**Background**
A rental firm supplies driverless reach trucks to warehouses that need extra capacity for a season. The units work two shifts, move from site to site and are serviced by travelling fitters, so they get hard use. The maker is a welding and machining shop that builds industrial trucks. It will build 200 a year.

**Goals**
- Carry 1,600 kg at a 600 mm load centre. Less is allowed near full height if the truck enforces it.
- Place EUR pallets (800 x 1,200 mm, entered from the 800 mm side, 600 mm between the outer blocks) on beams at 7.5 m, within 45 s from the floor.
- Turn a pallet into the rack from a 3.4 m aisle, including 200 mm of clearance.
- Travel at 1.5 m/s on long runs.
- Recharge fully in 2.5 h, unattended. The firm's docks press two contacts against the truck's side, 96 mm apart and centred 670 mm above the floor, and give 150 A.
- Let one fitter change the battery with a roller table and no crane.

**Constraints**
- Pass under 4.2 m doors. Under mezzanines of the same height, stack with the forks at 2 m.
- Weigh no more than 4,200 kg without load, for the firm's transporter.
- Accept forks from the firm's pool: ISO 2328, class 2B.
- Meet ISO 3691-4 for driverless trucks, and sink no faster than 0.6 m/s if a hose bursts (ISO 3691-1).
- Indoors, on level concrete.
- Build cost under €50,000. Tooling for the whole truck under €80,000, which rules out press tools for large parts.

---

**The load has to come in over the wheels**

The aisle settles the layout. I steer the single rear wheel through ±90°, so the truck turns about the middle of its load axle. Its farthest rear corner is then 1,825 mm back and 595 mm across, a radius of 1,920 mm. With the load drawn in, the pallet's front corners swing at 900 mm. With 200 mm of clearance that makes 3.02 m. If the load stayed out ahead of the wheels, the same sum gives 3.58 m and fails the 3.4 m aisle. So the load must reach 600 mm out and come back between two outriggers, 960 mm apart for an 800 mm pallet.

Either the whole mast rolls or a scissor linkage pushes the forks. The load centre is 825 mm ahead of the mast's middle, so 15.7 kN bends a rolling mast with 13 kN·m. A scissor would add its 600 mm stroke and make that 22 kN·m at full height. The mast rolls.

Reached out, the load hangs 805 mm ahead of the load axle: 1,290 kg·m. Against it stand:
- the battery in its ballasted case, 700 kg at 1.10 m: 770
- two 80 mm floor plates, 101 kg each at 1.51 m: 306
- the 20 mm bulkhead, 245 kg at 1.275 m: 312
- motor, gearbox and drive wheel, 122 kg at 1.515 m: 185

That is about 1,570 kg·m, with the rest of the chassis still uncounted, but the forks and their carriage also hang ahead. Using battery and floor as ballast keeps the weight inside the transporter's limit.

At the point of tipping, all 5,150 kg stands on two load wheels: 2,575 kg each, or 2,670 on one of them with the load shifted 75 mm aside. Press-on tyres of 92 Shore A carry 2,700 in this size, and a truck 60 kg heavier than estimated would overload one. So these are of 95 Shore A, rated for 3,000. That covers the truck as estimated. At the transporter's limit of 4,200 kg one wheel would take 2,995, and about 12 more because the fork frame shifts with the load: just over the rating, so a truck that heavy needs stronger tyres. Each wheel runs on two 6310 bearings and a 42CrMo4 stub axle. At its 50 mm shoulder, 26.2 kN at 46 mm gives 98 MPa. The wheel stands outside the reach channel and twists it, so skirt, top and floor close each outrigger into a box from 200 mm behind the axle on.

**7.5 m of lift under a 4.2 m door**

A telescoping stage loses about 1,040 mm of the closed height to overlap and foot, and the fork carriage about 670. At 4.2 m closed, a two-stage mast would lift 3,160 + 3,530 = 6,690 mm, which is too little. Three frames do it with room to spare: closed at 3,750 mm, they lift 2 x 2,710 + 3,080 = 8,500 mm.

The mezzanine asks that the forks rise first. A central 70 mm ram lifts the carriage over 2:1 chains, and two 45 mm rams lift the frames. The central ram has 3,850 mm² against 3,180 for the pair and carries no frames, so it moves at the lower pressure. The rails are S355 channels, 150 x 48 x 14. Two of them see 58 MPa from the 13 kN·m; their own weight and the rollers' local pressure on the flanges come on top.

The main chains' sheaves hang 51 mm behind the rams. A 35 mm head plate, a deep gusset to each rail and a rib from ram to ram take that twist.

The forks hang on class 2B bars and span 570 mm, which leaves 15 mm on each side between the pallet's blocks. The upper bar has five notches on each side, 17 mm wide and 10 deep, since the latches of the pool's forks would find no hold in round holes. The truck's own forks latch there too, with a 13 mm nose that lets them stray 2 mm each way. Three notches under a hook leave 49 mm of the bar's lip; 11.6 kN at 13 mm bends that with 43 MPa. The truck can't step sideways, so the fork frame shifts ±75 mm on acetal pads. Only the forks tilt, 3° down and 5° up. Tilting so tall a mast would swing its head too far.

**What each axis needs and gets**

- *Traction:* rolling at 2% takes 1.0 kN, or 170 N·m at the wheel. 6.5 kW through 20:1 gives 630 N·m and 1.67 m/s.
- *Steering:* with about 2.1 t on the wheel, friction of 0.6 and a 28 mm arm, turning on the spot takes 350 N·m. The servo gives 500 through 50:1 and a 90:18 ring gear.
- *Reach:* the load pries on the carriage's rollers, which carry about 80 kN between them; at 2% that takes 1.6 kN. The cylinder pulls 19.7.
- *Free lift:* about 19 kN with the carriage, against 32.7.
- *Main lift:* about 47 kN, against 54 at 170 bar. This is the tightest axis.
- *Tilt:* 15.7 kN x 0.785 m = 12.3 kN·m plus the forks, against 19.
- *Side shift:* about 13 kN of pad friction, against 26.9.

One 14 cm³ pump gives 25 l/min, so one hydraulic axis moves at full speed at a time. The forks rise at 215 and then 260 mm/s. Every ram has a burst valve in its own port. With 28 l/min from the central ram and 14 from each main ram, the forks sink at 0.54 m/s. A hand valve lowers the load without power.

**Made by a welding shop, 200 a year**

Frames are laser-cut, bent and sawn steel, mostly S355, MAG welded. Reach channels and floor plates are drilled alike above and below, so one part serves both sides. The white covers are vacuum-formed ABS, 4.5 mm on the body and 3 mm on the head, since injection tools of that size would use up the tooling money. That asks for walls that lean 3°, generous radii, and bushes that keep screw preload off the plastic. The bumper is extruded EPDM, mitred at the corners. The tank is rotationally moulded HDPE with every port in its top. The wheel hubs are sand-cast iron, turned from both sides.

I buy motors, gearbox, cylinders, chains, rollers, battery and all electronics but a small valve board. At this volume none of them pays for its own development.

**Lines that have to follow the mast**

Nine hoses and cables cross the reach stroke in an upright energy chain of 55 mm radius, whose lower run lies in a steel trough under the battery. Those for the forks run over acetal sheaves beside the lift chains, so they rise at the chains' rate.

The chassis comes first, then load wheels, controls and drive. The reach carriage rolls in from the front before nose plates close its channels, and the hydraulics follow. The nested mast is craned in, pinned to the cheeks and bolted at its foot. Battery, flanks, covers, lidar and bumper go on last.

To change the battery, the fitter takes off both flanks, since two of its four bolts are on each side, and rolls it out to the far side on two roller rails. At 2 to 3% rolling resistance it needs 140 to 210 N. The top cover is notched round the lidar's posts, so it comes off the controls without disturbing the lidar.

**What the truck can't see**

Two rear scanners cover the truck's width behind, and one on the carriage looks out between the outriggers. No scanner watches the floor just ahead of the load wheels or along the flanks. I pay for that in speed: 1.67 m/s only body first with the mast down and in; 0.3 m/s forks first, in marked zones with the horn on; 0.15 m/s at the swinging tail, from which the bumper is meant to stop it. It has 18 mm to give behind its switch, and every 0.1 s of delay uses 15, so the brake's response has to be worked out and tried. Slowness won't save a foot in front of a load wheel, so each outrigger needs a safety scanner at its front corner, looking ahead and along the flank. It may cost width, but no reach at the rack: fully out, the front faces of the fork shanks pass the outriggers' noses by only 15 mm. One like those at the rear, turned 45° to see both ways, would stand out to about 835 mm from the truck's middle, 115 past the bumper. Its guard and its cable's way past the wheel have to be worked out, and the firm has to say whether its docks can reach 175 mm in to the contacts instead of 60.

**Against the brief**

- 1,600 kg at 600 mm: the axes worked above have the force, and the nominal stresses worked out for rails, fork bar and axle stay under 100 MPa, against a yield of 355 for S355 and about 650 for the axle. The notch at the axle's shoulder, the mast's own weight and the rollers' pressure on the rails' flanges have yet to be added. Welds, reach rails, fork carriage and tipping are to be tested. The load tyres hold at the estimated 3,550 kg but not quite at 4,200; the weighing decides whether stronger ones are needed. Near the top the controller allows less; that curve is still to be set.
- 7.5 m beams: met, 8.5 m of lift. Time: about 32 s of lifting and 4 s of reach; with the creep into the rack and the ramps, 45 s is to be tested.
- 3.4 m aisle: met, 3.02 m.
- 1.5 m/s: met body first only.
- Charging: 300 Ah at 150 A is 2.0 h; the taper at the end is to be tested. The contacts match the dock in pitch and height; whether it can reach them past the outrigger scanners, 175 mm in, is for the firm to say.
- 4.2 m door: met, 3.75 m. Mezzanine: met; with the forks at 2 m the backrest tops out near 3.3 m and the mast stays closed.
- 4,200 kg: estimated at 3,550 kg, to be weighed.
- Pool forks: they hang on the class 2B bars and latch in the upper bar's notches, but they lack the tip sensors. Met for the hooks, and for latches up to 16 mm wide; the way into pallets is missed. A sensor on the fork frame would serve any fork, but it must find the pockets from 1,150 mm farther back. Where it can see them, and how slowly the forks must then go in, has to be worked out and tried with pallets.
- Battery change by one fitter: to be tested.
- Burst hose: 0.54 m/s by the valves' ratings, to be tested.
- Two shifts of hard use: not shown. What a shift draws from the 15.4 kWh battery, and the fatigue of mast, axles and welds, must be calculated before release.
- ISO 3691-4: missed ahead of the load wheels and along the flanks, which no scanner watches; the rest is to be assessed.
- Cost and tooling: not costed. Vacuum forming, shared left and right parts and bought drives serve them.

One nuisance remains for the fitters: the skirt has no opening at the drive wheel, so the truck must be jacked high enough to bring the wheel out underneath, by about 300 mm. This stays open: either the skirt gets an opening behind the wheel, where the bumper must then come off too, since pump and tank block the way to the sides, or the truck gets jacking points and stands for that height.

**Blind outriggers and borrowed forks**

The outrigger scanners and the entry without tip sensors are not yet in the model that follows. No truck goes out to a warehouse before both are.

design.py (build123d, millimetres) builds the pieces and their assembly, and ends with product, the parts list, where each made piece names the folder of its shop programs. Its other words: bodies: what moves as one, the first standing still; joins: how the copies of a body hold; joints: a tree, each at 0 in the pose drawn; stops: copies that meet at the end of a range; loops: pins that close a linkage; couples: gears, screws, belts and cables; rolls: how it runs on the floor; cables: drawn only; order: each copy with the way it comes from, and how far; show: about six seconds of the product at work; along: threaded on before the wire is fixed; carries: the load of its use; yearly: how many are made in a year; spec: the ratings, loads, sizes and flows of such a product; drives: what moves each axis; tools: tool points with their payload; unit: two parts of one bought reducer or screw. Part 1 of 7:

FILE: design.py
"""Driverless 1.6 t moving-mast reach truck. The forks point to -x, the near flank is -y, the floor is z = 0."""

import math
from contextlib import contextmanager

from build123d import *


X, Y, Z = Vector(1, 0, 0), Vector(0, 1, 0), Vector(0, 0, 1)
SIDE, END, PLAN = Plane.XZ, Plane.YZ, Plane.XY
NEAR, FAR = SIDES = (-1, 1)
CUT, KEEP = Mode.SUBTRACT, Mode.INTERSECT
PITCH = {3: 0.5, 4: 0.7, 5: 0.8, 6: 1, 8: 1.25, 10: 1.5, 12: 1.75, 14: 1.5, 16: 2, 18: 1.5, 20: 1.5, 22: 1.5, 24: 3}
CLEAR = {3: 3.4, 4: 4.5, 5: 5.5, 6: 6.6, 8: 9, 10: 11, 12: 13.5, 16: 17.5}
GRIP = 0.03  # a bearing's outer ring is so much larger than its N7 seat
PLAY = 0.5  # side play of each roller's thrust pad, and of the fork frame
SUNK = 0.2  # a countersunk head lies so far below its face

# ---- travel of the axes
REACH, FREE_LIFT, STAGE_LIFT, SHIFT = 600, 3080, 2710, 75
TILT_DOWN, TILT_UP, STEER = 3, 5, 90
PAYLOAD_KG, LOAD_CENTRE = 1600, 600

# ---- load wheels and their hoods
WHEEL_D, WHEEL_W, HUB_D, WHEEL_Y = 343, 114, 294, 572
HUB_SEAT_D = HUB_D - 10  # the seat of a press-on tyre's steel band
TYRE_GRIP = 0.09  # the band is drawn so much smaller than its seat; as sold it is about 0.4 smaller, and stretches as it goes on
AXLE_X, AXLE_Z = 10, WHEEL_D / 2
AXLE_D, AXLE_PILOT, AXLE_FLANGE, AXLE_BOLTS_R = 50, 65, 130, 52
WHEEL_BEARING = (50, 110, 27)  # 6310
BEARING_GAP, AXLE_SHOULDER = 38, 62
BEARING_AT = (WHEEL_W - BEARING_GAP) / 2 - WHEEL_BEARING[2]  # from the hub's inner face: the pair stands under the middle of the tread
HOOD_R, HOOD_T, HOOD_BACK_T, HOOD_Y, HOOD_FRONT, HOOD_BOTTOM = 198, 5, 8, 700, -180, 52
HOOD_CREASE, HOOD_LIP, HOOD_FLARE, HOOD_FOOT = 164, 84, 6, 80
HOOD_SCREWS = [(AXLE_X + s * 125, 222) for s in SIDES]
HOOD_SENSOR_X, HOOD_SENSOR_DROP = -140, 32

# ---- chassis
HALF, BOTTOM, NOSE_X, OUTRIGGER_X, FRONT_X, CORNER_X, REAR_X = 660, 50, -165, 212, 945, 1685, 1775
TRACK_H, TRACK_W, TRACK_T, TRACK_Y = 190, 75, 20, 480
TRACK_TOP, TRACK_BACK = AXLE_Z + TRACK_H / 2, TRACK_Y + TRACK_W
TOP_T, NOSE_T, NOSE_SCREWS = 8, 15, (-55, 55)
OUTRIGGER_TOP = TRACK_TOP + TOP_T
OUTRIGGER_BOTTOM = TRACK_TOP - TRACK_H
SKIRT_T, SKIRT_R, SKIRT_TOP, SKIRT_RISE_X = 10, 25, 335, 1625
INSIDE_Y, INSIDE_X = HALF - SKIRT_T, REAR_X - SKIRT_T
BULKHEAD_X, BULKHEAD_T, BULKHEAD_TOP = 1275, 20, 1290
BAY_X = BULKHEAD_X + BULKHEAD_T
BATTERY_FLOOR_T, FLOOR_T, FRONT_WALL_T, FRONT_WALL_Y = 15, 80, 6, 325
BATTERY_Z, FLOOR_TOP = OUTRIGGER_TOP + BATTERY_FLOOR_T, BOTTOM + FLOOR_T
WEB_Y, WEB_T, DECK_Z, DECK_T, DECK_END, DECK_Y = 275, 20, 477, 30, 1725, 305
DECK_TOP, WELL_Y = DECK_Z + DECK_T, WEB_Y + WEB_T
RIB_X, RIB_T, RIB_Y, RIB_TOP = 1480, 15, 580, 1190
SHELF_Z, SHELF_T, SHELF_Y = 1125, 6, 560
ROOF_Y, ROOF_T, ROOF_SPAN = 500, 12, (1050, 1500)
POST_X, POST_Y, POST_D, POST_SEAT_T = 1305, 55, 30, 15
PAD_AT, PAD_D, PAD_H = (1640, 560), 80, 32
SCANNER, SCANNER_AT, SCANNER_WINDOW = (100, 103, 82), (1742, 440), ((385, 495), (125, 220))  # width, depth and height; only its nose stands out of the skirt
SCAN_SLOT, SCANNER_GUARD, SCANNER_GUARDS_Z = ((310, 525), (176, 204)), (35, 180, 25), (145, 208)  # a guard's depth, width and thickness
SCANNER_FEET, SCANNER_FOOT_T, FRONT_SCANNER_AT = [(-45, s * 58) for s in SIDES], 6, (606, -135)
HOSE_WINDOW, WIRE_HOLE = ((-440, -310), (125, 250)), (600, 200)
BATTERY_HOLE, CHARGE_HOLE, FAN_AT, HORN_AT = (608, 1132), (-590, 670), (520, 1205), (450, 900)  # the leads to the battery pass above its way out
WIRE_HOLE_D, GROMMET_T = 30, 3
GROMMETS = {"Power grommet": (70, [CHARGE_HOLE]), "Battery grommet": (44, [BATTERY_HOLE]), "Wire grommet": (WIRE_HOLE_D, [(s * WIRE_HOLE[0], WIRE_HOLE[1]) for s in SIDES])}

# ---- bumper
BUMPER_Z, CARRIER_W, CARRIER_H, CARRIER_T, BUMPER_W, BUMPER_H = 68, 25, 40, 3, 35, 50
BUMPER_WIRE_X, BUMPER_WIRE_Y, HOOD_WIRE_X = 1200, 240, 290
RIBBON, RIBBON_AT, RIBBON_END, BUMPER_WALL, BUMPER_WEB = (5, 14), 50.5, 5, 4, 3  # the ribbon switch lies just under the nose

# ---- flanks and what they carry
FLANK_T, FLANK_R, FLANK_RETURN_Y, GAP = 3, 17, 290, 1.5
FLANK_SCREWS_Z, RETURN_SCREW_Y, RETURN_SCREWS_Z = (488, 1012), 308, (420, 1060)
VENTS_Z, VENT_W, SIDE_VENT, MIDDLE_VENT = (1147, 1171, 1195), 9, (335, 550), (40, 220)
BUTTON_X, STOP_Z, KEY_Z, BUTTONS_Z, BUTTON_HOLE = 1075, 1103, 1041, (984, 930), 22.3
PANEL_W, PANEL_Z, PANEL_T = 76, (880, 1146), 2
PANEL_SCREWS = [(BUTTON_X + s * 29, z) for s in SIDES for z in (PANEL_Z[0] + 9, PANEL_Z[1] - 9)]
PORT_AT, PORT_SCREWS = (1216, 1181), (-22, 22)
CHARGE_X, CHARGE_Z, CHARGE_BLOCK, CONTACT, CONTACT_PITCH, BLOCK_SCREW = 1167, 670, (212, 174, 20), (174, 58, 6), 96, 70
CHARGE_BRACKET_T, LUG_EYE_D, LUG_EYE_T = 6, 20, 2.5  # only the eye of a cable lug is drawn
CONTACT_STUD, STUD_SPIGOT = (22, 34), 16

# ---- white covers: one section runs along the flank's top and rear edge
RIM_Z, SLOPE, CORNER_AT, RIM_CORNER_R, RIM_TURN, RIM_BOW_R = 1330, 10, 1526, 42, 73.4, 11000
SEAM_X, COVER_BOTTOM, COVER_T, LIP_R, EDGE_R = 1346, 340, 4.5, 12, 22
COVER_LEAN, COVER_SKIRT, COVER_DEPTH, COVER_FLAT_Y, COVER_FLAT_X = 3, 76, 160, 566, 1022
TOP_SCREWS_X, REAR_SCREW_X = (1085, 1290), 1440
BUSH_SHANK, BUSH_HOLE, BUSH_FLANGE, COVER_FLOAT = 9, 9.5, (14, 1), 0.3  # a cover floats on its bushes
UPPER_SCREW, LOWER_SCREW, LUG_Y, LUG_T, LUG_W, WASHER_T = (1415, 1269), (1643, 420), 646.5, 10, 30, 5

# ---- sensor head
HEAD_T, HEAD_Y, HEAD_R, HEAD_DRAFT, HEAD_FRONT, HEAD_REAR, HEAD_TOP = 3, 227, 35, 3, 1158, 1552, 1787
HEAD_OUTLINE = [(HEAD_FRONT, 1462.6), (1420, 1416.4), (HEAD_REAR, 1468), (HEAD_REAR, 1725), (1500, HEAD_TOP), (1203, HEAD_TOP), (HEAD_FRONT, 1715)]
BAND_Z, BAND_END, BAND_STEP, BAND_R, BAND_CORNER = (1528, 1680), 1490, 3, 4, 22
TIE_ROD_AT, HEAD_WIRE_Y, HEAD_PORT = (1472, 1555), 19, (24, 1662)
LIDAR_X, LIDAR_PLATE_T, LIDAR_BOLTS_R, DOWEL = 1355, 8, 53, (4, 16)
LIDAR_Z = HEAD_TOP + HEAD_T + LIDAR_PLATE_T
DISPLAY_Z, DISPLAY_SCREWS, WELL_NUT = 1610, (85, 88), (9.5, 14)

# ---- drive and steering
DRIVE_X, RING_Z, RING_T, MODULE, RING_TEETH, PINION_TEETH, BACKLASH = 1525, 412, 25, 4, 90, 18, 0.2
PINION_Y = MODULE * (RING_TEETH + PINION_TEETH) / 2
INNER_BOLTS_R, OUTER_BOLTS_R, MOTOR_BOLTS_R, WHEEL_BOLTS_R = 87.5, 131, 135, 55
SLEW_Z, RACE_D, MOTOR_PILOT, RING_PILOT, SLEW_D, SLEW_RECESS = RING_Z + RING_T, 215, 110, 140, 300, 4
LAY_Y, HELICAL_RATIO, BEVEL_RATIO, WHEEL_FACE_Y = 110, 4, 5, -28
MOTOR_H, BRAKE_H, BRAKE_BOLTS_R, ENCODER_BOLTS_R = 360, 64, 72, 38
STEER_PILOT, STEER_BOLTS, STEER_SHAFT, PINION_Z, PINION_T, KEY = 70, 44, 25, 410, 30, (8, 7, 24)
SENSOR_PILOT, SENSOR_BOLTS, SENSOR_SHAFT, SENSOR_PINION_Z = 32, 38, 12, 416

# ---- hydraulic unit
PUMP_AT, STAND_W, STAND_L, STAND_TOP, STAND_T, STAND_R, MOUNTS, MOUNT_H = (1500, -455), 220, 270, 335, 8, 20, 85, 30
PUMP_Z, PUMP_PILOT, PUMP_BOLTS = STAND_TOP + MOUNT_H, 82.55, 53.2  # SAE A two-bolt flange
TANK_X, TANK_Y, TANK_Z, TANK_T, TANK_R, TANK_SHELF_T = (BAY_X, 1600), (DECK_Y + 1, RIB_Y - 1), (240, 690), 5, 25, 8
FILTER_AT, FILLER_AT, SUCTION_AT, TANK_PORT, TANK_SCREWS, GASKET_T = (1447, 490), (1355, 490), (1540, 490), 45, 42, 6
SUCTION_D, SUCTION_BORE, SUCTION_TAIL, DIP_PIPE = 42, 32, (50, 32), 420  # DN32 suction hose (SAE 100R4); its tail's reach and height on the tank
FLUTE = (50, 17)  # stiffens each wall of the tank: its diameter, and how far its axis lies outside
STRAP_Y, STRAP_W, STRAP_T, STRAP_FOOT = 370, 40, 2, 40
MANIFOLD_AT, MANIFOLD = (-450, 880), (230, 80, 100)
VALVES_Y, MANIFOLD_BOLTS = (-72, -24, 24, 72), [(s * 100, t * 27) for s in SIDES for t in SIDES]
TANK_LEVEL, A_LEVEL, PUMP_LEVEL, B_LEVEL = 77, 58, 39, 20  # heights of the ports over the manifold's back
CAVITY = [(24, 2.5), (20.5, 29), (19, 48), (17.5, 67), (16, 88)]  # four-way M22 x 1.5 cavity of the ISO 7789 pattern: diameter and depth of the O-ring's seat and of each step
CAVITY_THREAD, CAVITY_LEAD, PORT_THREAD_L, GALLERY_D, PORT_D = 22, 30, 14, 10, 8
COIL_L, VALVE_COILS = 50, {"relief": 1, "lift": 2, "reach": 2, "carriage": 2}
WORK_PORTS = [(VALVES_Y[1], A_LEVEL), (VALVES_Y[2], A_LEVEL), (VALVES_Y[2], B_LEVEL), (VALVES_Y[3], A_LEVEL), (VALVES_Y[3], B_LEVEL)]
BYPASS_PORTS, BYPASS_D, LOWERING_VALVE = [(VALVES_Y[1], A_LEVEL), (VALVES_Y[1], TANK_LEVEL)], 6, (40, 60, 32)  # the hand valve bridges the lift port and the tank gallery
LOWERING_AT, LOWERING_SCREWS = ((A_LEVEL + TANK_LEVEL) / 2, VALVES_Y[1]), (-22, 22)

# ---- battery and electrics
BATTERY, BATTERY_X, BATTERY_BOLTS, BATTERY_FOOT = (300, 1035, 784), 1113, (100, 540), 12
BED, BED_ROLLER, BED_SCREWS, BED_WALL = (50, 1030, 25), (20, 64), (-448, 0, 448), 3  # a roller rail of the battery's bed; its rollers' diameter and pitch
BATTERY_BASE, BATTERY_END = BATTERY_Z + BED[2], BATTERY_BOLTS[1] + 18
BATTERY_SOCKET, BATTERY_PLUG, PLUG_Z = (60, 20, 40), (70, 64, 56), 1000
ISOLATOR_AT, ISOLATOR, ISOLATOR_COLLAR, ISOLATOR_SCREWS, ISOLATOR_STUDS = (610, 1000), 70, 58, (-46, 46), (-18, 18)
HEAT_PLATE_Y, HEAT_PLATE_Z, HEAT_PLATE_T = (-610, 420), (985, 1280), 12
HEAT_PLATE_SCREWS = [(y, z) for y in (-570, -95, 405) for z in (1000, 1265)]
# name: its middle, then its width, length and height, and its screws
ON_HEAT_PLATE = {"Charge contactor": ((-545, 1130), (80, 130, 80), 6), "Pump inverter": ((-380, 1135), (200, 250, 75), 6), "Steering drive": ((-185, 1135), (120, 200, 60), 6),
                 "Traction inverter": ((40, 1135), (200, 250, 75), 6), "Main contactor": ((230, 1130), (60, 130, 80), 6), "Fuse holder": ((335, 1130), (50, 150, 45), 6),
                 "Key contactor": ((170, 1215), (50, 110, 50), 6),
                 **{f"{name} fuse": ((y, 1200), (30, 110, 35), 6) for name, y in (("Steering", -92), ("Charge", 285), ("Control", 385))}}
ON_SHELF = {"Navigation computer": ((1100, -350), (220, 200, 70), 5), "Ethernet switch": ((1100, -170), (150, 70, 50), 5),
            "Safety controller": ((1100, 190), (170, 160, 90), 5), "Converter": ((1100, 370), (200, 120, 60), 5)}
BOARD_AT, BOARD, BOARD_HOLES, STANDOFF = (1100, 0), (160, 100, 1.6), (74, 44), 10
BOARD_OUTPUTS = {**VALVE_COILS, "beacon": 1, "horn": 1}  # channels on each plug
BOARD_PLUGS = {"supply": (-70, 20), "computer": (-70, -15), **{name: (70, 12 * k - 30) for k, name in enumerate(BOARD_OUTPUTS)},
               "drives": (-40, -42), "mast": (-20, -42), "lift encoder": (0, -42), "reach encoder": (18, -42), "stop": (31, -43), "safety": (0, 42), "battery": (20, 42)}
FAN, FAN_HOLES = 120, 52.5

# ---- reach carriage
CHEEK_T, CHEEK_R, CHEEK_Y, CHEEK_FOOT_Y, CHEEK_BENDS = 20, 60, 400, 452, (800, 310)
CARRIAGE_Z, CARRIAGE_T, CARRIAGE_TOP, CARRIAGE_X, CARRIAGE_WALL_X = 90, 20, 262, (558, 1265), 865
MAST_PIN, MAST_PIN_D, CAP_D, CAP_T, CAP_BOLTS = (648, 969), 60, 158, 12, (47, 27)
REACH_ROLLERS_X, REACH_ROLLER, REACH_COLLAR = (650, 1180), (149.5, 36), 19
REACH_AT, EYE_H, EYE_LUG_T, EYE_LUG = (335, 180), 38, 15, 40
ROD_END_X, BARREL_PIN_X = CARRIAGE_WALL_X + CARRIAGE_T, INSIDE_X - EYE_LUG
REACH_ENCODER_AT = (250, 190)
FORK_WIRE_AT, FORK_WIRE_Z, WIRE_D, WIRE_NOSE, PULLEY_R = (608, 84), 135, 1, 14, 25  # the forks' wire runs forward under the mast's ties, and up round a pulley
HEIGHT_ENCODER_X, HEIGHT_ENCODER, HEIGHT_ENCODER_FEET, ENCODER_CAN = 975, (130, 120, 130), (50, 70), (58, 60)
SWITCH_D, SWITCH_PITCH, SWITCH_GAP, SWITCH_PLUG = 18, 1, 5, 12  # M18 x 1 proximity switches (IEC 60947-5-2)
REACH_SWITCH_AT, REACH_SWITCH_L, MAST_SWITCH_AT, MAST_SWITCH_L = (-CHEEK_FOOT_Y - CHEEK_T / 2, 180), 45, (-230, 188), 90
LOOP_Y, LOOP_R, LOOP_PITCH, LOOP_LINK, LOOP_ROOM = -210, 55, 35, (73, 35), (57, 25)  # the energy chain stands upright along the reach; a link's width and height, outside and inside
LOOP_END_X, LOOP_BRACKET_L, LOOP_BRACKET_SCREWS, CHAIN_ARM_T = 995, 30, (-16, 16), 8  # both ends, with the mast drawn in
TRAY_Z, TRAY_T, TRAY_W, TRAY_H = 120, 4, 83, 60  # the links have 1 of play to each wall
LOOP_BEND_X, LOOP_Z, LOOP_BRACKET_X = LOOP_END_X + REACH / 2 + LOOP_PITCH + 1, TRAY_Z + LOOP_LINK[1] / 2 + LOOP_R, LOOP_END_X - LOOP_BRACKET_L / 2
CHAIN_WINDOW, CHAIN_ARM_Z = ((LOOP_Y - TRAY_W / 2 - 1, LOOP_Y + TRAY_W / 2 + 1), (TRAY_Z - TRAY_T, OUTRIGGER_TOP)), TRAY_Z + 2 * LOOP_R

# ---- mast
MAST_X, MAST_TOP, MAST_Y, RAIL_D, RAIL_W, RAIL_T, RAIL_GAP = 630, 3750, 375, 150, 48, 14, 2
MAST_FOOT, STAGE_FOOT, MAST_BACK = CARRIAGE_Z + CARRIAGE_T, 135, MAST_X + RAIL_D / 2
MIDDLE_Y, INNER_Y, LIFT_Y = (MAST_Y - k * (RAIL_W + RAIL_GAP) for k in (1, 2, 3))  # outer faces of the stages and of the fork carriage
STAGE_ROLLERS_Z, MAST_ROLLER, MAST_COLLAR = (215, 945), (121.5, 24), 4
STUB_D, STUB_SPIGOT, THRUST_D, THRUST_T, THRUST_SPIGOT, WEAR = 45, 12, 58, 7.5, 4, 2  # a pad's screws lie WEAR below its face
RAIL_CAP_T, RAIL_CAP_SCREWS, HEAD_PAD, HEAD_PAD_SCREW = 20, [(s * 68, 24) for s in SIDES], (100, 20, 8), 35
RAIL_STOP, RAIL_STOP_SCREWS = (60, 18), (-18, 18)
RAIL_END, RAIL_CAP_W = MAST_TOP - RAIL_CAP_T, RAIL_W + RAIL_GAP - PLAY - HEAD_PAD[2]
TIE_T, TIE_H, TIES_Z, TIE_X, CROSS_BAR, CROSS_BAR_X = 20, 165, (2492, 2965), (570, 910, 998), (30, 100), 897
TOP_TIE_Z, TOP_TIE_X, TOP_BAR_X, LIFTING_EYE = (3532, 3745), (570, 961, 1081), 990, (656, 3704)
SHIELD_X, SHIELD_Z, SHIELD_T, SHIELD_SCREWS, GUARD_BAR_Z = (666, 914), (3282, 3570), 3, [(721, 3551), (852, 3551), (783, 3298)], (3278, 3316)
GUARD, GUARD_Z = (105, 50, 5), (260, 3125)
FOOT_T, FOOT_END, FOOT_BOLTS = 20, 862, [(835, s * y) for s in SIDES for y in (190, 270)]
RAM_X, RAM_Y, RAM_D, RAM_ROD, RAM_L, COLLAR_H, COLLAR_SCREWS = 760, 338, 60, 45, 3100, 70, (19, 51)
RAM_HEAD_D, RAM_HEAD_THREAD, RAM_GLAND, RAM_PORT_Z, FREE_PORT_Z, PORT_FACE, BURST_VALVE_L = 72, 12, 100, 240, 290, 2, 22
RAM_PORT, FREE_PORT = 14, 18  # unlike threads, so that the burst valves can't be mixed up
BEACON_AT, BEACON_BOLTS = (861, 2640), (-7, 43)
STAGE_TIE, MIDDLE_TIES_Z, MIDDLE_TIE_X, STANDOFF_T, INNER_TIES_Z = (20, 150), (140, 1150), 780, 12, (1700, 3595)
FOOT_TIE, GUSSET_T, GUSSET_Y = (60, 90), 15, 62
HEAD_PLATE_Z, HEAD_PLATE_T, HEAD_PLATE_X = 3560, 35, (772, 900)
HEAD_GUSSET, HEAD_GUSSET_Y, HEAD_RIB = (150, 20, 240), 300, (20, 720, 80)
CHAIN_R, CHAIN_D, SHEAVE_D, SHEAVE_W, HOSE_SHEAVE_W = 67, 18, 136, 36, 34
HOSE_D, FEED_D, TRUNK_D = 11, 17, 8  # DN6 hose, the DN10 lift hose (SAE 100R18, which bends to R51), and the mast's cable
HOSE_GROOVES, FEED_GROOVES = [(9, HOSE_D), (25, HOSE_D)], [(7, TRUNK_D), (23, FEED_D)]
KEEPER_R, KEEPER_TUBE, KEEPER_T, KEEPER_SCREWS = 79, 12, 8, (-20, 20)  # a keeper over each sheave leaves a slack chain no room to climb its flange
CHAIN_W, TAKE_UP, ADJUSTER_GRIP = 27.5, 55, 96  # BL634 over its pins; an adjuster's shoulder over its seat with new chains (111 pitches on the free lift, 189 on the main lift)
SHEAVE_BEARING, SHEAVE_LUG_T = (30, 72, 30.2), 12  # 3306
MAIN_SHEAVE, MAIN_CHAIN_Y, FREE_SHEAVE, FREE_CHAIN_Y = (811, 3420), 200, (626, 2060), 56
ANCHOR_LUG_T, OUTER_ANCHOR_Z, FREE_ADJUSTER_X = 20, 3040, MAST_BACK - 22
FREE_RAM_D, FREE_RAM_BORE, FREE_RAM_ROD, FREE_RAM_L, RAM_SEAT_T, CROSSHEAD = 82, 74, 70, 1750, 35, (60, 74, 60)  # the crosshead reaches so far under its axle
LIFT_ENCODER_AT, WIRE_EXTENSION = (836, -108), 3250  # the encoder's wire clips to an extension wire that hangs from the middle mast's head plate

# ---- fork carriage, tilt frame and fork frame
FORK_L, FORK_W, FORK_T, FORK_FACE, FORK_Y, FORK_Z, FORK_TOP, HEEL_R, FORK_NOSE, FORK_NOSE_T = 1150, 100, 45, 405, 235, 5, 595, 25, 63, 12  # 570 over both forks: they enter the 600 between the blocks of a EUR pallet (EN 13698-1)
FORK_BACK, FORK_END = FORK_FACE + FORK_T, FORK_FACE - FORK_L + FORK_NOSE
FORK_STATIONS, LOCK_PIN, LOCK_NOTCH, LOCK_X, SHANK_SCREW_Z = [FORK_Y + 40 * k for k in range(-1, 4)], (13, 8), (17, 10), 10, 495  # a latch's nose and its notch: width and depth
TIP_SHOE, TIP_SENSOR, TIP_SCREW, TIP_Z = (20, 24, 10), (14, 56, 18), 20, 27  # the shoe: length, height and bevel
BAR_Z, BAR_SPAN, LIP_W, LIP_H, LIP_ANGLE = 157, 407, 16, 13, 20  # ISO 2328 class 2B carriage
BAR_T, BAR_H, FRAME_Y, END_POST_W = 35, 100, 455, 60
BAR_TOP, BAR_BACK = BAR_Z + BAR_SPAN, FORK_BACK + BAR_T
BACKREST_X, BACKREST_W, BACKREST_T, BACKREST_R, BACKREST_TOP, BACKREST_RAIL_Z, SLATS = 418, 50, 8, 50, 1335, 810, 5
BACKREST_BOLTS_Z, BACKREST_CRANK, BACKREST_FOOT = (338, 488), (597, 700), 290
WEAR_PAD, WEAR_SCREW = (240, 28, 8), 85
GUIDE_X, GUIDE_T, GUIDE_Z, GUIDE_Y, KICK_Z, KICK_Y = BAR_BACK + PLAY + WEAR_PAD[2], 30, (408, 508), 370, (165, 210), 305
GUIDE_STOCK, GUIDE_STEP_Z, GUIDE_ROOT_R = (GUIDE_X - 5, GUIDE_X + 45), 474, 5  # the guide bar is a 50 x 100 flat, rebated for the hooks
HOOK_Y, HOOK_W, SHIFT_HOOK_H, SHIFT_HOOK_BEVEL, HOOK_LIP_T, HOOK_ROOT_R = 240, 80, 47, 13, 18, 5
ROD_BUSH_D, ROD_BUSH_FLANGE, ROD_FLOAT, ROD_END_PLAY = 18, (40, 8), 4, 0.3  # the hook floats all round the side shift's rod end
SHIFT_AT, SHIFT_D, SHIFT_BORE, SHIFT_ROD = (GUIDE_X + 22, 539), 58, 50, 22
CATCH_X, CATCH_H, CATCH_T, CATCH_GAP, CATCH_SCREWS = (462, 538), 32, 10, 1, (500, 524)
ROLLER_PLATE_T, LIFT_ROLLERS_Z, PIVOT, ARM_T = 25, (195, 580), (590, 520), 35
ARM_Y = LIFT_Y - ROLLER_PLATE_T - 2  # outer face of a tilt arm
PIVOT_LUG_Y, PIVOT_LUG_Z, PIVOT_BRIDGE = ARM_Y - ARM_T - 2 - ROLLER_PLATE_T, 475, ((635, 685), (490, 550))  # the inner cheek of a pivot's clevis: its inner face and its underside
TILT_Z, TILT_Y, TILT_ROD_X, TILT_BARREL_X, BARREL_LUG_BOLTS_Z = 235, 148, 526, 595, (315, 348)
ROD_LUG_Y = 2 * TILT_Y - (ARM_Y - ARM_T) - EYE_LUG_T  # its inner face: a rod's eye stands midway between lug and arm
ANCHOR_BAR_X, ANCHOR_BAR_Z, BRACE_X, BRACE_Z = (522, 577), (300, 365), (520, 545), (605, 690)
ANCHOR_REBATE_X, ANCHOR_REBATE_Y, ANCHOR_ROOT_R = 542, 125, 16  # the anchor bar's ends are cut back for the tilt arms and their hoses
PIN_D, BIG_PIN_D, BUSH_D, PIN_PLAY, PIN_GROOVE = 25, 30, 36, 0.1, 2
NIPPLE_D, NIPPLE_THREAD, GREASE_WAY, GREASE_GROOVE = 8, 6, 3, (5, 0.8)


# ======================================================================== features

def sin(degrees):
    return math.sin(math.radians(degrees))


def cos(degrees):
    return math.cos(math.radians(degrees))


def tan(degrees):
    return math.tan(math.radians(degrees))


def about(middle, size):
    return middle - size / 2, middle + size / 2


def circle_of(count, radius, start=0):
    return [(radius * cos(start + 360 * k / count), radius * sin(start + 360 * k / count)) for k in range(count)]


def corners_of(u, v):
    return [(s * u, t * v) for s in SIDES for t in SIDES]


def oblong(us, vs, radius=0):
    return [(us[0], vs[0], radius), (us[1], vs[0], radius), (us[1], vs[1], radius), (us[0], vs[1], radius)]


def mirrored(half):
    """The corners of an outline that is symmetric about its second axis."""
    return [*half, *[(-c[0], *c[1:]) for c in reversed(half)]]


def outline(plane, corners):
    """A sketch through corners (u, v) or (u, v, radius)."""
    with BuildSketch(plane) as sketch:
        with BuildLine():
            Polyline(*[c[:2] for c in corners], close=True)
        make_face()
        for u, v, radius in (c for c in corners if len(c) > 2 and c[2]):
            fillet(sketch.vertices().sort_by_distance((u, v, 0))[0], radius)
    return sketch.sketch


def prism(plane, corners, span, mode=Mode.ADD):
    """Extrudes an outline between two coordinates on the axis that is square to its plane."""
    axis = Vector(*map(abs, plane.z_dir))
    extrude(outline(Plane(axis * span[0], plane.x_dir, plane.z_dir), corners), span[1] - span[0], dir=axis, mode=mode)


def block(xs, ys, zs, mode=Mode.ADD):
    with Locations((sum(xs) / 2, sum(ys) / 2, sum(zs) / 2)):
        Box(abs(xs[1] - xs[0]), abs(ys[1] - ys[0]), abs(zs[1] - zs[0]), mode=mode)


def rod(d, starts, way, length, mode=Mode.ADD):
    with Locations(*[Plane(tuple(p), z_dir=way) for p in starts]):
        Cylinder(d / 2, length, align=(Align.CENTER, Align.CENTER, Align.MIN), mode=mode)


def hexagon(across, start, way, length, mode=Mode.ADD):
    prism_plane = Plane(tuple(start), z_dir=way)
    extrude(outline(prism_plane, circle_of(6, across / 2 / cos(30))), length, dir=way, mode=mode)


def hole(d, starts, way, depth, point=False):
    """Round holes; a blind one ends in the drill's point."""
    rod(d, starts, way, depth, CUT)
    if point:
        with Locations(*[Plane(Vector(p) + way * depth, z_dir=way) for p in starts]):
            Cone(d / 2, 0, d / 2 / tan(59), align=(Align.CENTER, Align.CENTER, Align.MIN), mode=CUT)


def blind_thread(d, starts, way, depth):
    hole(d, starts, way, depth)
    hole(d - PITCH[d], starts, way, depth + 3 * PITCH[d], point=True)


def countersunk(d, starts, way, depth, sunk=SUNK):
    """Seats for ISO 10642 heads, so far below the face."""
    hole(CLEAR[d], starts, way, depth)
    with Locations(*[Plane(tuple(p), z_dir=way) for p in starts]):
        Cone(1.12 * d + sunk, d / 2, 0.62 * d + sunk, align=(Align.CENTER, Align.CENTER, Align.MIN), mode=CUT)


def turned(profile, mode=Mode.ADD):
    """Revolves corners (r, z) about z."""
    revolve(outline(SIDE, profile), Axis.Z, mode=mode)


def bent(line, t, radius):
    """The section of a sheet whose middle follows the line, with that inside radius."""
    points = [Vector(*p) for p in line]
    ways = [(b - a).normalized() for a, b in zip(points, points[1:])]
    faces = []
    for side in (1, -1):
        faces.append([])
        for p, before, after in zip(points, [ways[0], *ways], [*ways, ways[-1]]):
            across, turn = Z.cross(before + after).normalized(), before.cross(after).Z
            corner = p + across * (side * t / 2 / across.dot(Z.cross(before)))
            faces[-1].append((corner.X, corner.Y, 0 if abs(turn) < 1e-9 else radius if turn * side > 0 else radius + t))
    return faces[0] + faces[1][::-1]


def channel(depth, flange, wall):
    """The back lies on the first axis, the flanges point along the second."""
    return mirrored([(depth / 2, 0), (depth / 2, flange), (depth / 2 - wall, flange), (depth / 2 - wall, wall)])


def toothed(teeth, thickness):
    """A 20 degree involute spur wheel with a tooth on +x."""
    pitch = MODULE * teeth / 2
    base, root, tip = pitch * cos(20), pitch - 1.25 * MODULE, pitch + MODULE

    def flank(r, middle, side):
        pressure = math.acos(min(base / r, 1))
        half = (math.pi * MODULE / 2 - BACKLASH) / (2 * pitch) + tan(20) - math.radians(20) - math.tan(pressure) + pressure
        return r * cos(middle + side * math.degrees(half)), r * sin(middle + side * math.degrees(half))

    foot, land = root + 0.45 * MODULE, math.degrees(0.15 * MODULE / root)
    low, step, edges = max(base, foot), 360 / teeth, []
    for middle in (k * step for k in range(teeth)):
        for side in SIDES:
            edges.append(Edge.make_three_point_arc(*[flank(r, middle, side) for r in (low, (low + tip) / 2, tip)]))
            if foot < base:
                edges.append(Edge.make_line(flank(foot, middle, side), flank(low, middle, side)))
        edges.append(Edge.make_three_point_arc(flank(tip, middle, -1), (tip * cos(middle), tip * sin(middle)), flank(tip, middle, 1)))
        gap = middle + step / 2
        floor = [(root * cos(gap + side * land), root * sin(gap + side * land)) for side in (-1, 1)]
        edges.append(Edge.make_line(*floor))
        for end, side, tooth in zip(floor, (-1, 1), (middle, middle + step)):
            edges.append(Edge.make_tangent_arc(end, (-side * sin(gap), side * cos(gap)), flank(foot, tooth, -side)))
    extrude(Face(Wire.combine(edges)[0]), thickness, dir=Z)


def flat_bar(xs, ys, zs):
    with BuildPart() as part:
        block(xs, ys, zs)
    return part.part


def ring(bore, outside, length, lead=0.5):
    """A sleeve on z = 0 with its edges broken."""
    with BuildPart() as part:
        a, b = bore / 2, outside / 2
        turned([(a + lead, 0), (b - lead, 0), (b, lead), (b, length - lead), (b - lead, length), (a + lead, length), (a, length - lead), (a, lead)] if lead else oblong((a, b), (0, length)))
    return part.part


# ======================================================================== chassis

def skirt_line(side):
    middle_y, middle_x = HALF - SKIRT_T / 2, REAR_X - SKIRT_T / 2
    corner = CORNER_X - SKIRT_T / 2 * tan(22.5)
    return [(OUTRIGGER_X, side * middle_y), (corner, side * middle_y), (middle_x, side * (middle_y - middle_x + corner)), (middle_x, 0)]


def skirt_top(x):
    return OUTRIGGER_TOP + (SKIRT_TOP - OUTRIGGER_TOP) * (x - FRONT_X) / (SKIRT_RISE_X - FRONT_X)


def make_skirt(side):
    """The outrigger's outer wall, running on round the rear corner to the middle."""
    with BuildPart() as part:
        prism(PLAN, bent(skirt_line(side), SKIRT_T, SKIRT_R), (BOTTOM, SKIRT_TOP))
        prism(SIDE, [(0, OUTRIGGER_TOP), (FRONT_X, OUTRIGGER_TOP), (SKIRT_RISE_X, SKIRT_TOP), (0, SKIRT_TOP)], about(0, 2 * HALF + 2), CUT)
        prism(END, oblong(sorted(side * y for y in SCANNER_WINDOW[0]), SCANNER_WINDOW[1], 10), (INSIDE_X, REAR_X), CUT)
        prism(END, oblong(sorted(side * y for y in SCAN_SLOT[0]), SCAN_SLOT[1], 6), (INSIDE_X, REAR_X), CUT)
        hole(10, [(BUMPER_WIRE_X, side * HALF, BUMPER_Z)], Y * -side, SKIRT_T)
        if side == NEAR:
            hole(10, [(REAR_X, -BUMPER_WIRE_Y, BUMPER_Z)], -X, SKIRT_T)
    return part.part


def make_scanner_guard():
    """A bow round a rear scanner's nose, one under its beam and one over it. It ends 25 behind the bumper's nose, clear of the crush stroke; x = 0 is the skirt."""
    with BuildPart() as part:
        (depth, width, t), mouth = SCANNER_GUARD, (SCANNER_WINDOW[0][1] - SCANNER_WINDOW[0][0]) / 2
        nose = SCANNER_AT[0] + SCANNER[0] / 2 + 3 - REAR_X
        prism(PLAN, [(c[1], c[0], *c[2:]) for c in mirrored([(mouth - nose, nose, 15), (mouth, 0), (width / 2, 0), (width / 2 - depth, depth, 20)])], (0, t))
    return part.part


def make_reach_channel():
    """Its origin is on the load axle, at the channel's back. It is drilled alike above and below, so that it serves both sides."""
    with BuildPart() as part:
        prism(END, [(-v, u) for u, v in channel(TRACK_H, TRACK_W, TRACK_T)], (NOSE_X - AXLE_X, BULKHEAD_X - AXLE_X))
        hole(AXLE_PILOT, [(0, 0, 0)], -Y, TRACK_T)
        countersunk(10, [(u, -TRACK_T, v) for u, v in circle_of(6, AXLE_BOLTS_R)], Y, TRACK_T)
        countersunk(8, [(x - AXLE_X, -TRACK_T, s * (z - AXLE_Z)) for x, z in HOOD_SCREWS for s in SIDES], Y, TRACK_T)
        blind_thread(10, [(NOSE_X - AXLE_X, -TRACK_T / 2, z) for z in NOSE_SCREWS], X, 22)
    return part.part


def make_nose_plate():
    """Closes the channel once the carriage has been rolled in."""
    with BuildPart() as part:
        prism(END, oblong((-TRACK_W, HOOD_BACK_T), about(0, TRACK_H), 6), (-NOSE_T, 0))
        countersunk(10, [(-NOSE_T, -TRACK_T / 2, z) for z in NOSE_SCREWS], X, NOSE_T)
    return part.part


def make_outrigger_top():
    return flat_bar((OUTRIGGER_X, BULKHEAD_X), about(0, INSIDE_Y - TRACK_Y - 10), (TRACK_TOP, OUTRIGGER_TOP))


def make_outrigger_end():
    with BuildPart() as part:
        block((OUTRIGGER_X, OUTRIGGER_X + SKIRT_T), about(0, INSIDE_Y - TRACK_BACK), (OUTRIGGER_BOTTOM, TRACK_TOP))
    return part.part


FLOOR_WIRES_X = (HOOD_WIRE_X, BUMPER_WIRE_X)


def make_outrigger_floor():
    """Closes the outrigger into a box, which the wheel's offset twists."""
    with BuildPart() as part:
        block((OUTRIGGER_X + SKIRT_T, BULKHEAD_X), about(0, INSIDE_Y - TRACK_BACK), (OUTRIGGER_BOTTOM, OUTRIGGER_BOTTOM + TOP_T))
        hole(WIRE_HOLE_D, [(x, 0, OUTRIGGER_BOTTOM) for x in FLOOR_WIRES_X], Z, TOP_T)
    return part.part


def tray_line():
    (near, far), floor, top = about(LOOP_Y, TRAY_W - TRAY_T), TRAY_Z - TRAY_T / 2, TRAY_Z - TRAY_T + TRAY_H
    return [(near, top), (near, floor), (far, floor), (far, top)]


def bracket_screws(z):
    return [(LOOP_BRACKET_X, LOOP_Y + v, z) for v in LOOP_BRACKET_SCREWS]


def make_chain_tray():
    """A trough through the bulkhead. The energy chain's lower run and its bend lie in it over the whole reach."""
    with BuildPart() as part:
        prism(END, bent(tray_line(), TRAY_T, TRAY_T), (LOOP_END_X - LOOP_BRACKET_L - 5, LOOP_BEND_X + 40))
        hole(5, bracket_screws(TRAY_Z), -Z, TRAY_T)
    return part.part


LOOP_FLOOR, LOOP_EDGE_R = (LOOP_LINK[1] - LOOP_ROOM[1]) / 2, 3.5


def make_chain_bracket():
    """An end of the energy chain, which also clamps the lines in it."""
    with BuildPart() as part:
        prism(END, oblong(about(0, LOOP_LINK[0]), (0, LOOP_LINK[1]), LOOP_EDGE_R), about(0, LOOP_BRACKET_L))
        block(about(0, LOOP_BRACKET_L), about(0, LOOP_ROOM[0]), (LOOP_FLOOR, LOOP_LINK[1]), CUT)
        countersunk(5, [(0, v, LOOP_FLOOR) for v in LOOP_BRACKET_SCREWS], -Z, LOOP_FLOOR)
    return part.part


def make_energy_chain():
    """The links in the bend, and a straight one at each end. The bend rolls half as far as the mast reaches; the origin is its middle."""
    with BuildPart() as part:
        for (width, height), edge, mode in ((LOOP_LINK, LOOP_EDGE_R, Mode.ADD), (LOOP_ROOM, 0, CUT)):
            revolve(outline(END, oblong(about(0, width), about(LOOP_R, height), edge)), Axis.Y, 180, mode=mode)
            for s in SIDES:
                prism(END, oblong(about(0, width), about(s * LOOP_R, height), edge), (-LOOP_PITCH, 0), mode)
    return part.part


def make_bulkhead():
    with BuildPart() as part:
        prism(END, mirrored([(INSIDE_Y, BOTTOM), (INSIDE_Y, BULKHEAD_TOP, 10)]), (BULKHEAD_X, BAY_X))
        prism(END, oblong(*HOSE_WINDOW, 20), (BULKHEAD_X, BAY_X), CUT)
        prism(END, oblong(*CHAIN_WINDOW, 2 * TRAY_T), (BULKHEAD_X, BAY_X), CUT)
        hole(SWITCH_D, [(BULKHEAD_X, *REACH_SWITCH_AT)], X, BULKHEAD_T)
        hole(6, [(BAY_X, ISOLATOR_AT[0], ISOLATOR_AT[1] + v) for v in ISOLATOR_SCREWS], -X, BULKHEAD_T)
        for d, spots in ((90, [REACH_AT]), (FAN - 6, [FAN_AT]), *GROMMETS.values()):
            hole(d, [(BULKHEAD_X, y, z) for y, z in spots], X, BULKHEAD_T)
        hole(8, [(BAY_X, y, z) for y, z in HEAT_PLATE_SCREWS + [(MANIFOLD_AT[0] + u, MANIFOLD_AT[1] + v) for u, v in MANIFOLD_BOLTS] + [HORN_AT, STRAP_TOP_SCREW]], -X, BULKHEAD_T)
        hole(5, [(BULKHEAD_X, REACH_ENCODER_AT[0] + u, REACH_ENCODER_AT[1] + v) for u, v in ENCODER_FEET], X, BULKHEAD_T)
        blind_thread(4, [(BAY_X, FAN_AT[0] + u, FAN_AT[1] + v) for u, v in corners_of(FAN_HOLES, FAN_HOLES)], -X, 13)
    return part.part


def make_grommet(d, wall):
    """Lines a hole in a plate; its lips snap behind both faces."""
    with BuildPart() as part:
        r, t = d / 2, GROMMET_T
        turned([(r - t, -t), (r + t, -t), (r + t, 0), (r, 0), (r, wall), (r + 1, wall), (r - 1, wall + t), (r - t, wall + t)])
    return part.part


def make_window_liner():
    with BuildPart() as part:
        t = GROMMET_T
        for grow, span, mode in ((0, (BULKHEAD_X, BAY_X), Mode.ADD), (t, (BULKHEAD_X - t, BULKHEAD_X), Mode.ADD), (-t, (BULKHEAD_X - t, BAY_X), CUT)):
            prism(END, oblong(*[(a - grow, b + grow) for a, b in HOSE_WINDOW], 20 + grow), span, mode)
    return part.part


STRAP_TOP_SCREW, ENCODER_FEET = (STRAP_Y, TANK_Z[1] + STRAP_FOOT - 14), [(0, -42), (0, 42)]
WALL_X = FRONT_X + FLANK_T  # the front wall lies behind the flanks' returns
BEDS_X = about(BATTERY_X, 2 * BATTERY_BOLTS[0])


def make_battery_floor():
    with BuildPart() as part:
        block((WALL_X, BULKHEAD_X), about(0, 2 * (INSIDE_Y - 20)), (OUTRIGGER_TOP, BATTERY_Z))
        hole(12, [(BATTERY_X + u, v, BATTERY_Z) for u, v in corners_of(*BATTERY_BOLTS)], -Z, BATTERY_FLOOR_T)
        hole(8, [(x, y, BATTERY_Z) for x in BEDS_X for y in BED_SCREWS], -Z, BATTERY_FLOOR_T)
        hole(20, bracket_screws(BATTERY_Z), -Z, BATTERY_FLOOR_T)  # a driver reaches the energy chain's fixed end through these
    return part.part


def make_battery_stop():
    """The battery is rolled in against it, which lines up its bolts."""
    return flat_bar(about(BATTERY_X, 200), (-BATTERY_END - 15, -BATTERY_END), (BATTERY_Z, BATTERY_Z + 45))


def make_battery_seat():
    """Packs a foot of the battery up to the rollers' height."""
    with BuildPart() as part:
        block(about(0, BATTERY[0] - 40), about(0, 2 * (BATTERY_END - BATTERY_BOLTS[1])), (0, BED[2]))
        hole(CLEAR[12], [(s * BATTERY_BOLTS[0], 0, 0) for s in SIDES], Z, BED[2])
    return part.part


def vents(span, heights, sides, x, depth):
    with BuildSketch(END.offset(x)) as slots:
        with Locations(*[(s * sum(span) / 2, z) for s in sides for z in heights]):
            SlotOverall(span[1] - span[0], VENT_W)
    extrude(slots.sketch, depth, dir=X, mode=CUT)


def make_front_wall():
    with BuildPart() as part:
        block((WALL_X, WALL_X + FRONT_WALL_T), about(0, 2 * FRONT_WALL_Y), (BATTERY_Z, rim_z(WALL_X + FRONT_WALL_T) - GAP))
        vents(MIDDLE_VENT, VENTS_Z[:2], SIDES, WALL_X, FRONT_WALL_T)
        hole(6, [(WALL_X, s * RETURN_SCREW_Y, z) for s in SIDES for z in RETURN_SCREWS_Z], X, FRONT_WALL_T)
    return part.part


def make_deck_web():
    with BuildPart() as part:
        prism(SIDE, [(BAY_X, BOTTOM), (INSIDE_X, BOTTOM), (INSIDE_X, SKIRT_TOP), (DECK_END, DECK_Z), (BAY_X, DECK_Z)], about(0, WEB_T))
        prism(SIDE, oblong((1600, 1700), (150, 260), 30), about(0, WEB_T), CUT)  # hand hole and cable way
    return part.part


STEER_SCREWS = [(u, v - PINION_Y) for u, v in corners_of(STEER_BOLTS, STEER_BOLTS)]
SENSOR_SCREWS = [(s * SENSOR_BOLTS, PINION_Y) for s in SIDES]


def make_drive_deck():
    """Its origin is on the steering axis, at its top."""
    with BuildPart() as part:
        block((BAY_X - DRIVE_X, DECK_END - DRIVE_X), about(0, 2 * DECK_Y), (-DECK_T, 0))
        for d, spots in ((MOTOR_PILOT, [(0, 0)]), (STEER_PILOT, [(0, -PINION_Y)]), (SENSOR_PILOT, [(0, PINION_Y)]), (CLEAR[12], circle_of(8, OUTER_BOLTS_R, 22.5)),
                         (10, circle_of(4, MOTOR_BOLTS_R, 45)), (8, STEER_SCREWS)):
            hole(d, [(u, v, 0) for u, v in spots], -Z, DECK_T)
        hole(SLEW_D, [(0, 0, -DECK_T)], Z, SLEW_RECESS)  # centres the slewing bearing on the motor's seat
        blind_thread(6, [(u, v, 0) for u, v in SENSOR_SCREWS], -Z, 15)
    return part.part


def make_floor_plate():
    """The thick floor of the motor bay is the truck's counterweight. Drilled alike above and below, it serves both sides."""
    with BuildPart() as part:
        prism(PLAN, [(BAY_X, 0), (INSIDE_X, 0), (INSIDE_X, 250), (INSIDE_X - 105, INSIDE_Y - WELL_Y), (BAY_X, INSIDE_Y - WELL_Y)], about(0, FLOOR_T))
        for s in SIDES:
            blind_thread(12, [(PAD_AT[0], PAD_AT[1] - WELL_Y, s * FLOOR_T / 2)], Z * -s, 24)
            blind_thread(6, [(SCANNER_AT[0] + u, SCANNER_AT[1] - WELL_Y + v, s * FLOOR_T / 2) for u, v in SCANNER_FEET], Z * -s, 15)
    return part.part


def make_anti_tip_pad():
    with BuildPart() as part:
        r = PAD_D / 2
        turned([(CLEAR[12] / 2, 0), (r - 1, 0), (r, 1), (r, PAD_H - 8), (r - 8, PAD_H), (11, PAD_H), (11, PAD_H - 16), (CLEAR[12] / 2, PAD_H - 16)])
    return part.part

def make_rib():
    """Carries a flank; its origin is on the flank's outer face."""
    with BuildPart() as part:
        step = skirt_top(RIB_X) + 8
        prism(END, [(RIB_Y - HALF, FLOOR_TOP), (-SKIRT_T, FLOOR_TOP), (-SKIRT_T, step), (-FLANK_T, step), (-FLANK_T, RIB_TOP), (RIB_Y - HALF + 40, RIB_TOP), (RIB_Y - HALF, RIB_TOP - 300)], about(0, RIB_T))
        blind_thread(6, [(0, -FLANK_T, z) for z in FLANK_SCREWS_Z], -Y, 16)
    return part.part


def unit_screws(size):
    """Where a bought unit's foot is screwed down: at four corners, or at the two ends of a slim one."""
    width, length = size[:2]
    if min(width, length) >= 120:
        return corners_of(width / 2 - 9, length / 2 - 9)
    return [(s * (width / 2 - 9), 0) if width > length else (0, s * (length / 2 - 9)) for s in SIDES]


def screws_of(units):
    return [(at[0] + u, at[1] + v) for at, size, _ in units for u, v in unit_screws(size)]


BOARD_SCREWS = [(BOARD_AT[0] + u, BOARD_AT[1] + v) for u, v in corners_of(*BOARD_HOLES)]


def make_shelf():
    with BuildPart() as part:
        prism(PLAN, oblong((WALL_X + FRONT_WALL_T, BULKHEAD_X), about(0, 2 * SHELF_Y)), (SHELF_Z - SHELF_T, SHELF_Z))
        hole(5, [(x, y, SHELF_Z) for x, y in screws_of(ON_SHELF.values())], -Z, SHELF_T)
        hole(3, [(x, y, SHELF_Z) for x, y in BOARD_SCREWS], -Z, SHELF_T)
    return part.part


def make_roof_rail():
    """Both covers lie on its top edge."""
    with BuildPart() as part:
        a, b = ROOF_SPAN
        prism(SIDE, [(a, SHELF_Z), (a + 60, SHELF_Z), (a + 60, BULKHEAD_TOP, 30), (BULKHEAD_X - 50, BULKHEAD_TOP), (BULKHEAD_X - 15, BULKHEAD_TOP - 25), (BULKHEAD_X, BULKHEAD_TOP - 25), (BULKHEAD_X, BULKHEAD_TOP),
                     (BAY_X + 40, BULKHEAD_TOP), (b, roof_z(b) - 45), (b, roof_z(b)), (a, roof_z(a))], about(0, ROOF_T))
        blind_thread(6, [(x, 0, roof_z(x)) for x in (*TOP_SCREWS_X, REAR_SCREW_X)], -ROOF_UP, 16)
    return part.part


def make_post_seat():
    return flat_bar((BULKHEAD_X - 10, POST_X + 30), about(0, 2 * POST_Y + 60), (BULKHEAD_TOP, BULKHEAD_TOP + POST_SEAT_T))


POST_L = LIDAR_Z - LIDAR_PLATE_T - BULKHEAD_TOP - POST_SEAT_T


def make_lidar_post():
    with BuildPart() as part:
        rod(POST_D, [(0, 0, 0)], Z, POST_L)
        blind_thread(8, [(0, 0, POST_L)], -Z, 20)
    return part.part


def make_cover_lug(root, screw):
    """Takes one of the rear cover's side screws."""
    with BuildPart() as part:
        prism(SIDE, [(root, -LUG_W / 2), (screw[0] + 14, -LUG_W / 2, 12), (screw[0] + 14, LUG_W / 2, 12), (root, LUG_W / 2)], about(0, LUG_T))
        hole(6, [(screw[0], -LUG_T / 2, 0)], Y, LUG_T)
    return part.part


def make_charge_bracket():
    with BuildPart() as part:
        prism(SIDE, oblong((CHARGE_X - CHARGE_BLOCK[0] / 2, BULKHEAD_X), about(CHARGE_Z, CHARGE_BLOCK[1])), (0, CHARGE_BRACKET_T))
        hole(44, [(CHARGE_X, 0, z) for z in CONTACTS_Z], Y, CHARGE_BRACKET_T)
        hole(6, [(CHARGE_X + s * BLOCK_SCREW, 0, CHARGE_Z) for s in SIDES], Y, CHARGE_BRACKET_T)
    return part.part


def make_eye_lug():
    """One cheek of a clevis for the reach cylinder, welded to the skirt and the deck web; its origin is the pin's middle."""
    with BuildPart() as part:
        prism(PLAN, [(-EYE_LUG, -32), (30, -32, 28), (30, REACH_AT[0] - WELL_Y), (-EYE_LUG, REACH_AT[0] - WELL_Y)], about(0, EYE_LUG_T))
        hole(PIN_D, [(0, 0, -EYE_LUG_T / 2)], Z, EYE_LUG_T)
        hole(6, [(0, -32, 0)], Y, 32)
    return part.part


# ======================================================================== load wheels and hoods

AXLE_SEAT = WHEEL_Y + BEARING_AT - TRACK_BACK
AXLE_END = AXLE_SEAT + 2 * WHEEL_BEARING[2] + BEARING_GAP
AXLE_FLANGE_T = 16


def make_stub_axle():
    """Its origin is on the channel's back; the pilot ends just inside the web."""
    with BuildPart() as part:
        p, f, r, end = AXLE_PILOT / 2 - 0.05, AXLE_FLANGE / 2, AXLE_D / 2, AXLE_END - 0.5
        turned([(0, PLAY - TRACK_T), (p - 1, PLAY - TRACK_T), (p, PLAY + 1 - TRACK_T), (p, 0), (f, 0), (f, AXLE_FLANGE_T), (AXLE_SHOULDER / 2, AXLE_FLANGE_T, 4), (AXLE_SHOULDER / 2, AXLE_SEAT), (r, AXLE_SEAT), (r, end - 1), (r - 1, end), (0, end)])
        hole(10, [(u, v, 0) for u, v in circle_of(6, AXLE_BOLTS_R)], Z, AXLE_FLANGE_T)
        blind_thread(10, [(0, 0, end)], -Z, 26)
    return part.part


HUB_LAND = (BEARING_AT + WHEEL_BEARING[2], BEARING_AT + WHEEL_BEARING[2] + BEARING_GAP)
HUB_BOSS, HUB_WEB, HUB_RIM_R, HUB_BOSS_R = (BEARING_AT - 1, HUB_LAND[1] + WHEEL_BEARING[2] + 1), (46, 68), 126, 72
HUB_RELIEF = 18  # the chuck holds the rim here while the tyre's seat is turned


def hub_recesses():
    """The two cast hollows between the boss and the rim, each from the inside outward."""
    return [[(HUB_BOSS_R, boss), (HUB_BOSS_R + 3, web, 8), (HUB_RIM_R - 5, web, 8), (HUB_RIM_R, rim)] for boss, web, rim in zip(HUB_BOSS, HUB_WEB, (0, WHEEL_W))]


def make_wheel_hub():
    with BuildPart() as part:
        seat, r, (low, high), (inner, outer) = (WHEEL_BEARING[1] - GRIP) / 2, HUB_SEAT_D / 2, HUB_BOSS, hub_recesses()
        turned([*inner, (r - 1, 0), (r - 1, HUB_RELIEF - 1), (r, HUB_RELIEF), (r, WHEEL_W - 1), (r - 1, WHEEL_W), *outer[::-1], (seat + 1, high), (seat, high - 1), (seat, HUB_LAND[1]), (seat - 6, HUB_LAND[1]), (seat - 6, HUB_LAND[0]), (seat, HUB_LAND[0]), (seat, low + 1), (seat + 1, low)])
    return part.part


def make_tyre():
    """Polyurethane, bonded to its band or rim."""
    with BuildPart() as part:
        turned([(HUB_D / 2, 0), (WHEEL_D / 2, 3, 6), (WHEEL_D / 2, WHEEL_W - 3, 6), (HUB_D / 2, WHEEL_W)])
    return part.part


def make_tyre_band():
    return ring(HUB_SEAT_D - TYRE_GRIP, HUB_D, WHEEL_W)


def make_bearing_spacer():
    return ring(AXLE_D + 0.3, AXLE_SHOULDER, BEARING_GAP)


END_WASHER_T = 12


def make_end_washer():
    """Clears the end of its shaft, so that its bolt clamps the bearings or the pinion; thick, so that it doesn't dish."""
    return ring(CLEAR[10], 60, END_WASHER_T)


HOOD_END = math.degrees(math.acos(HOOD_FRONT / HOOD_R))  # where the hood stops, measured from the rear
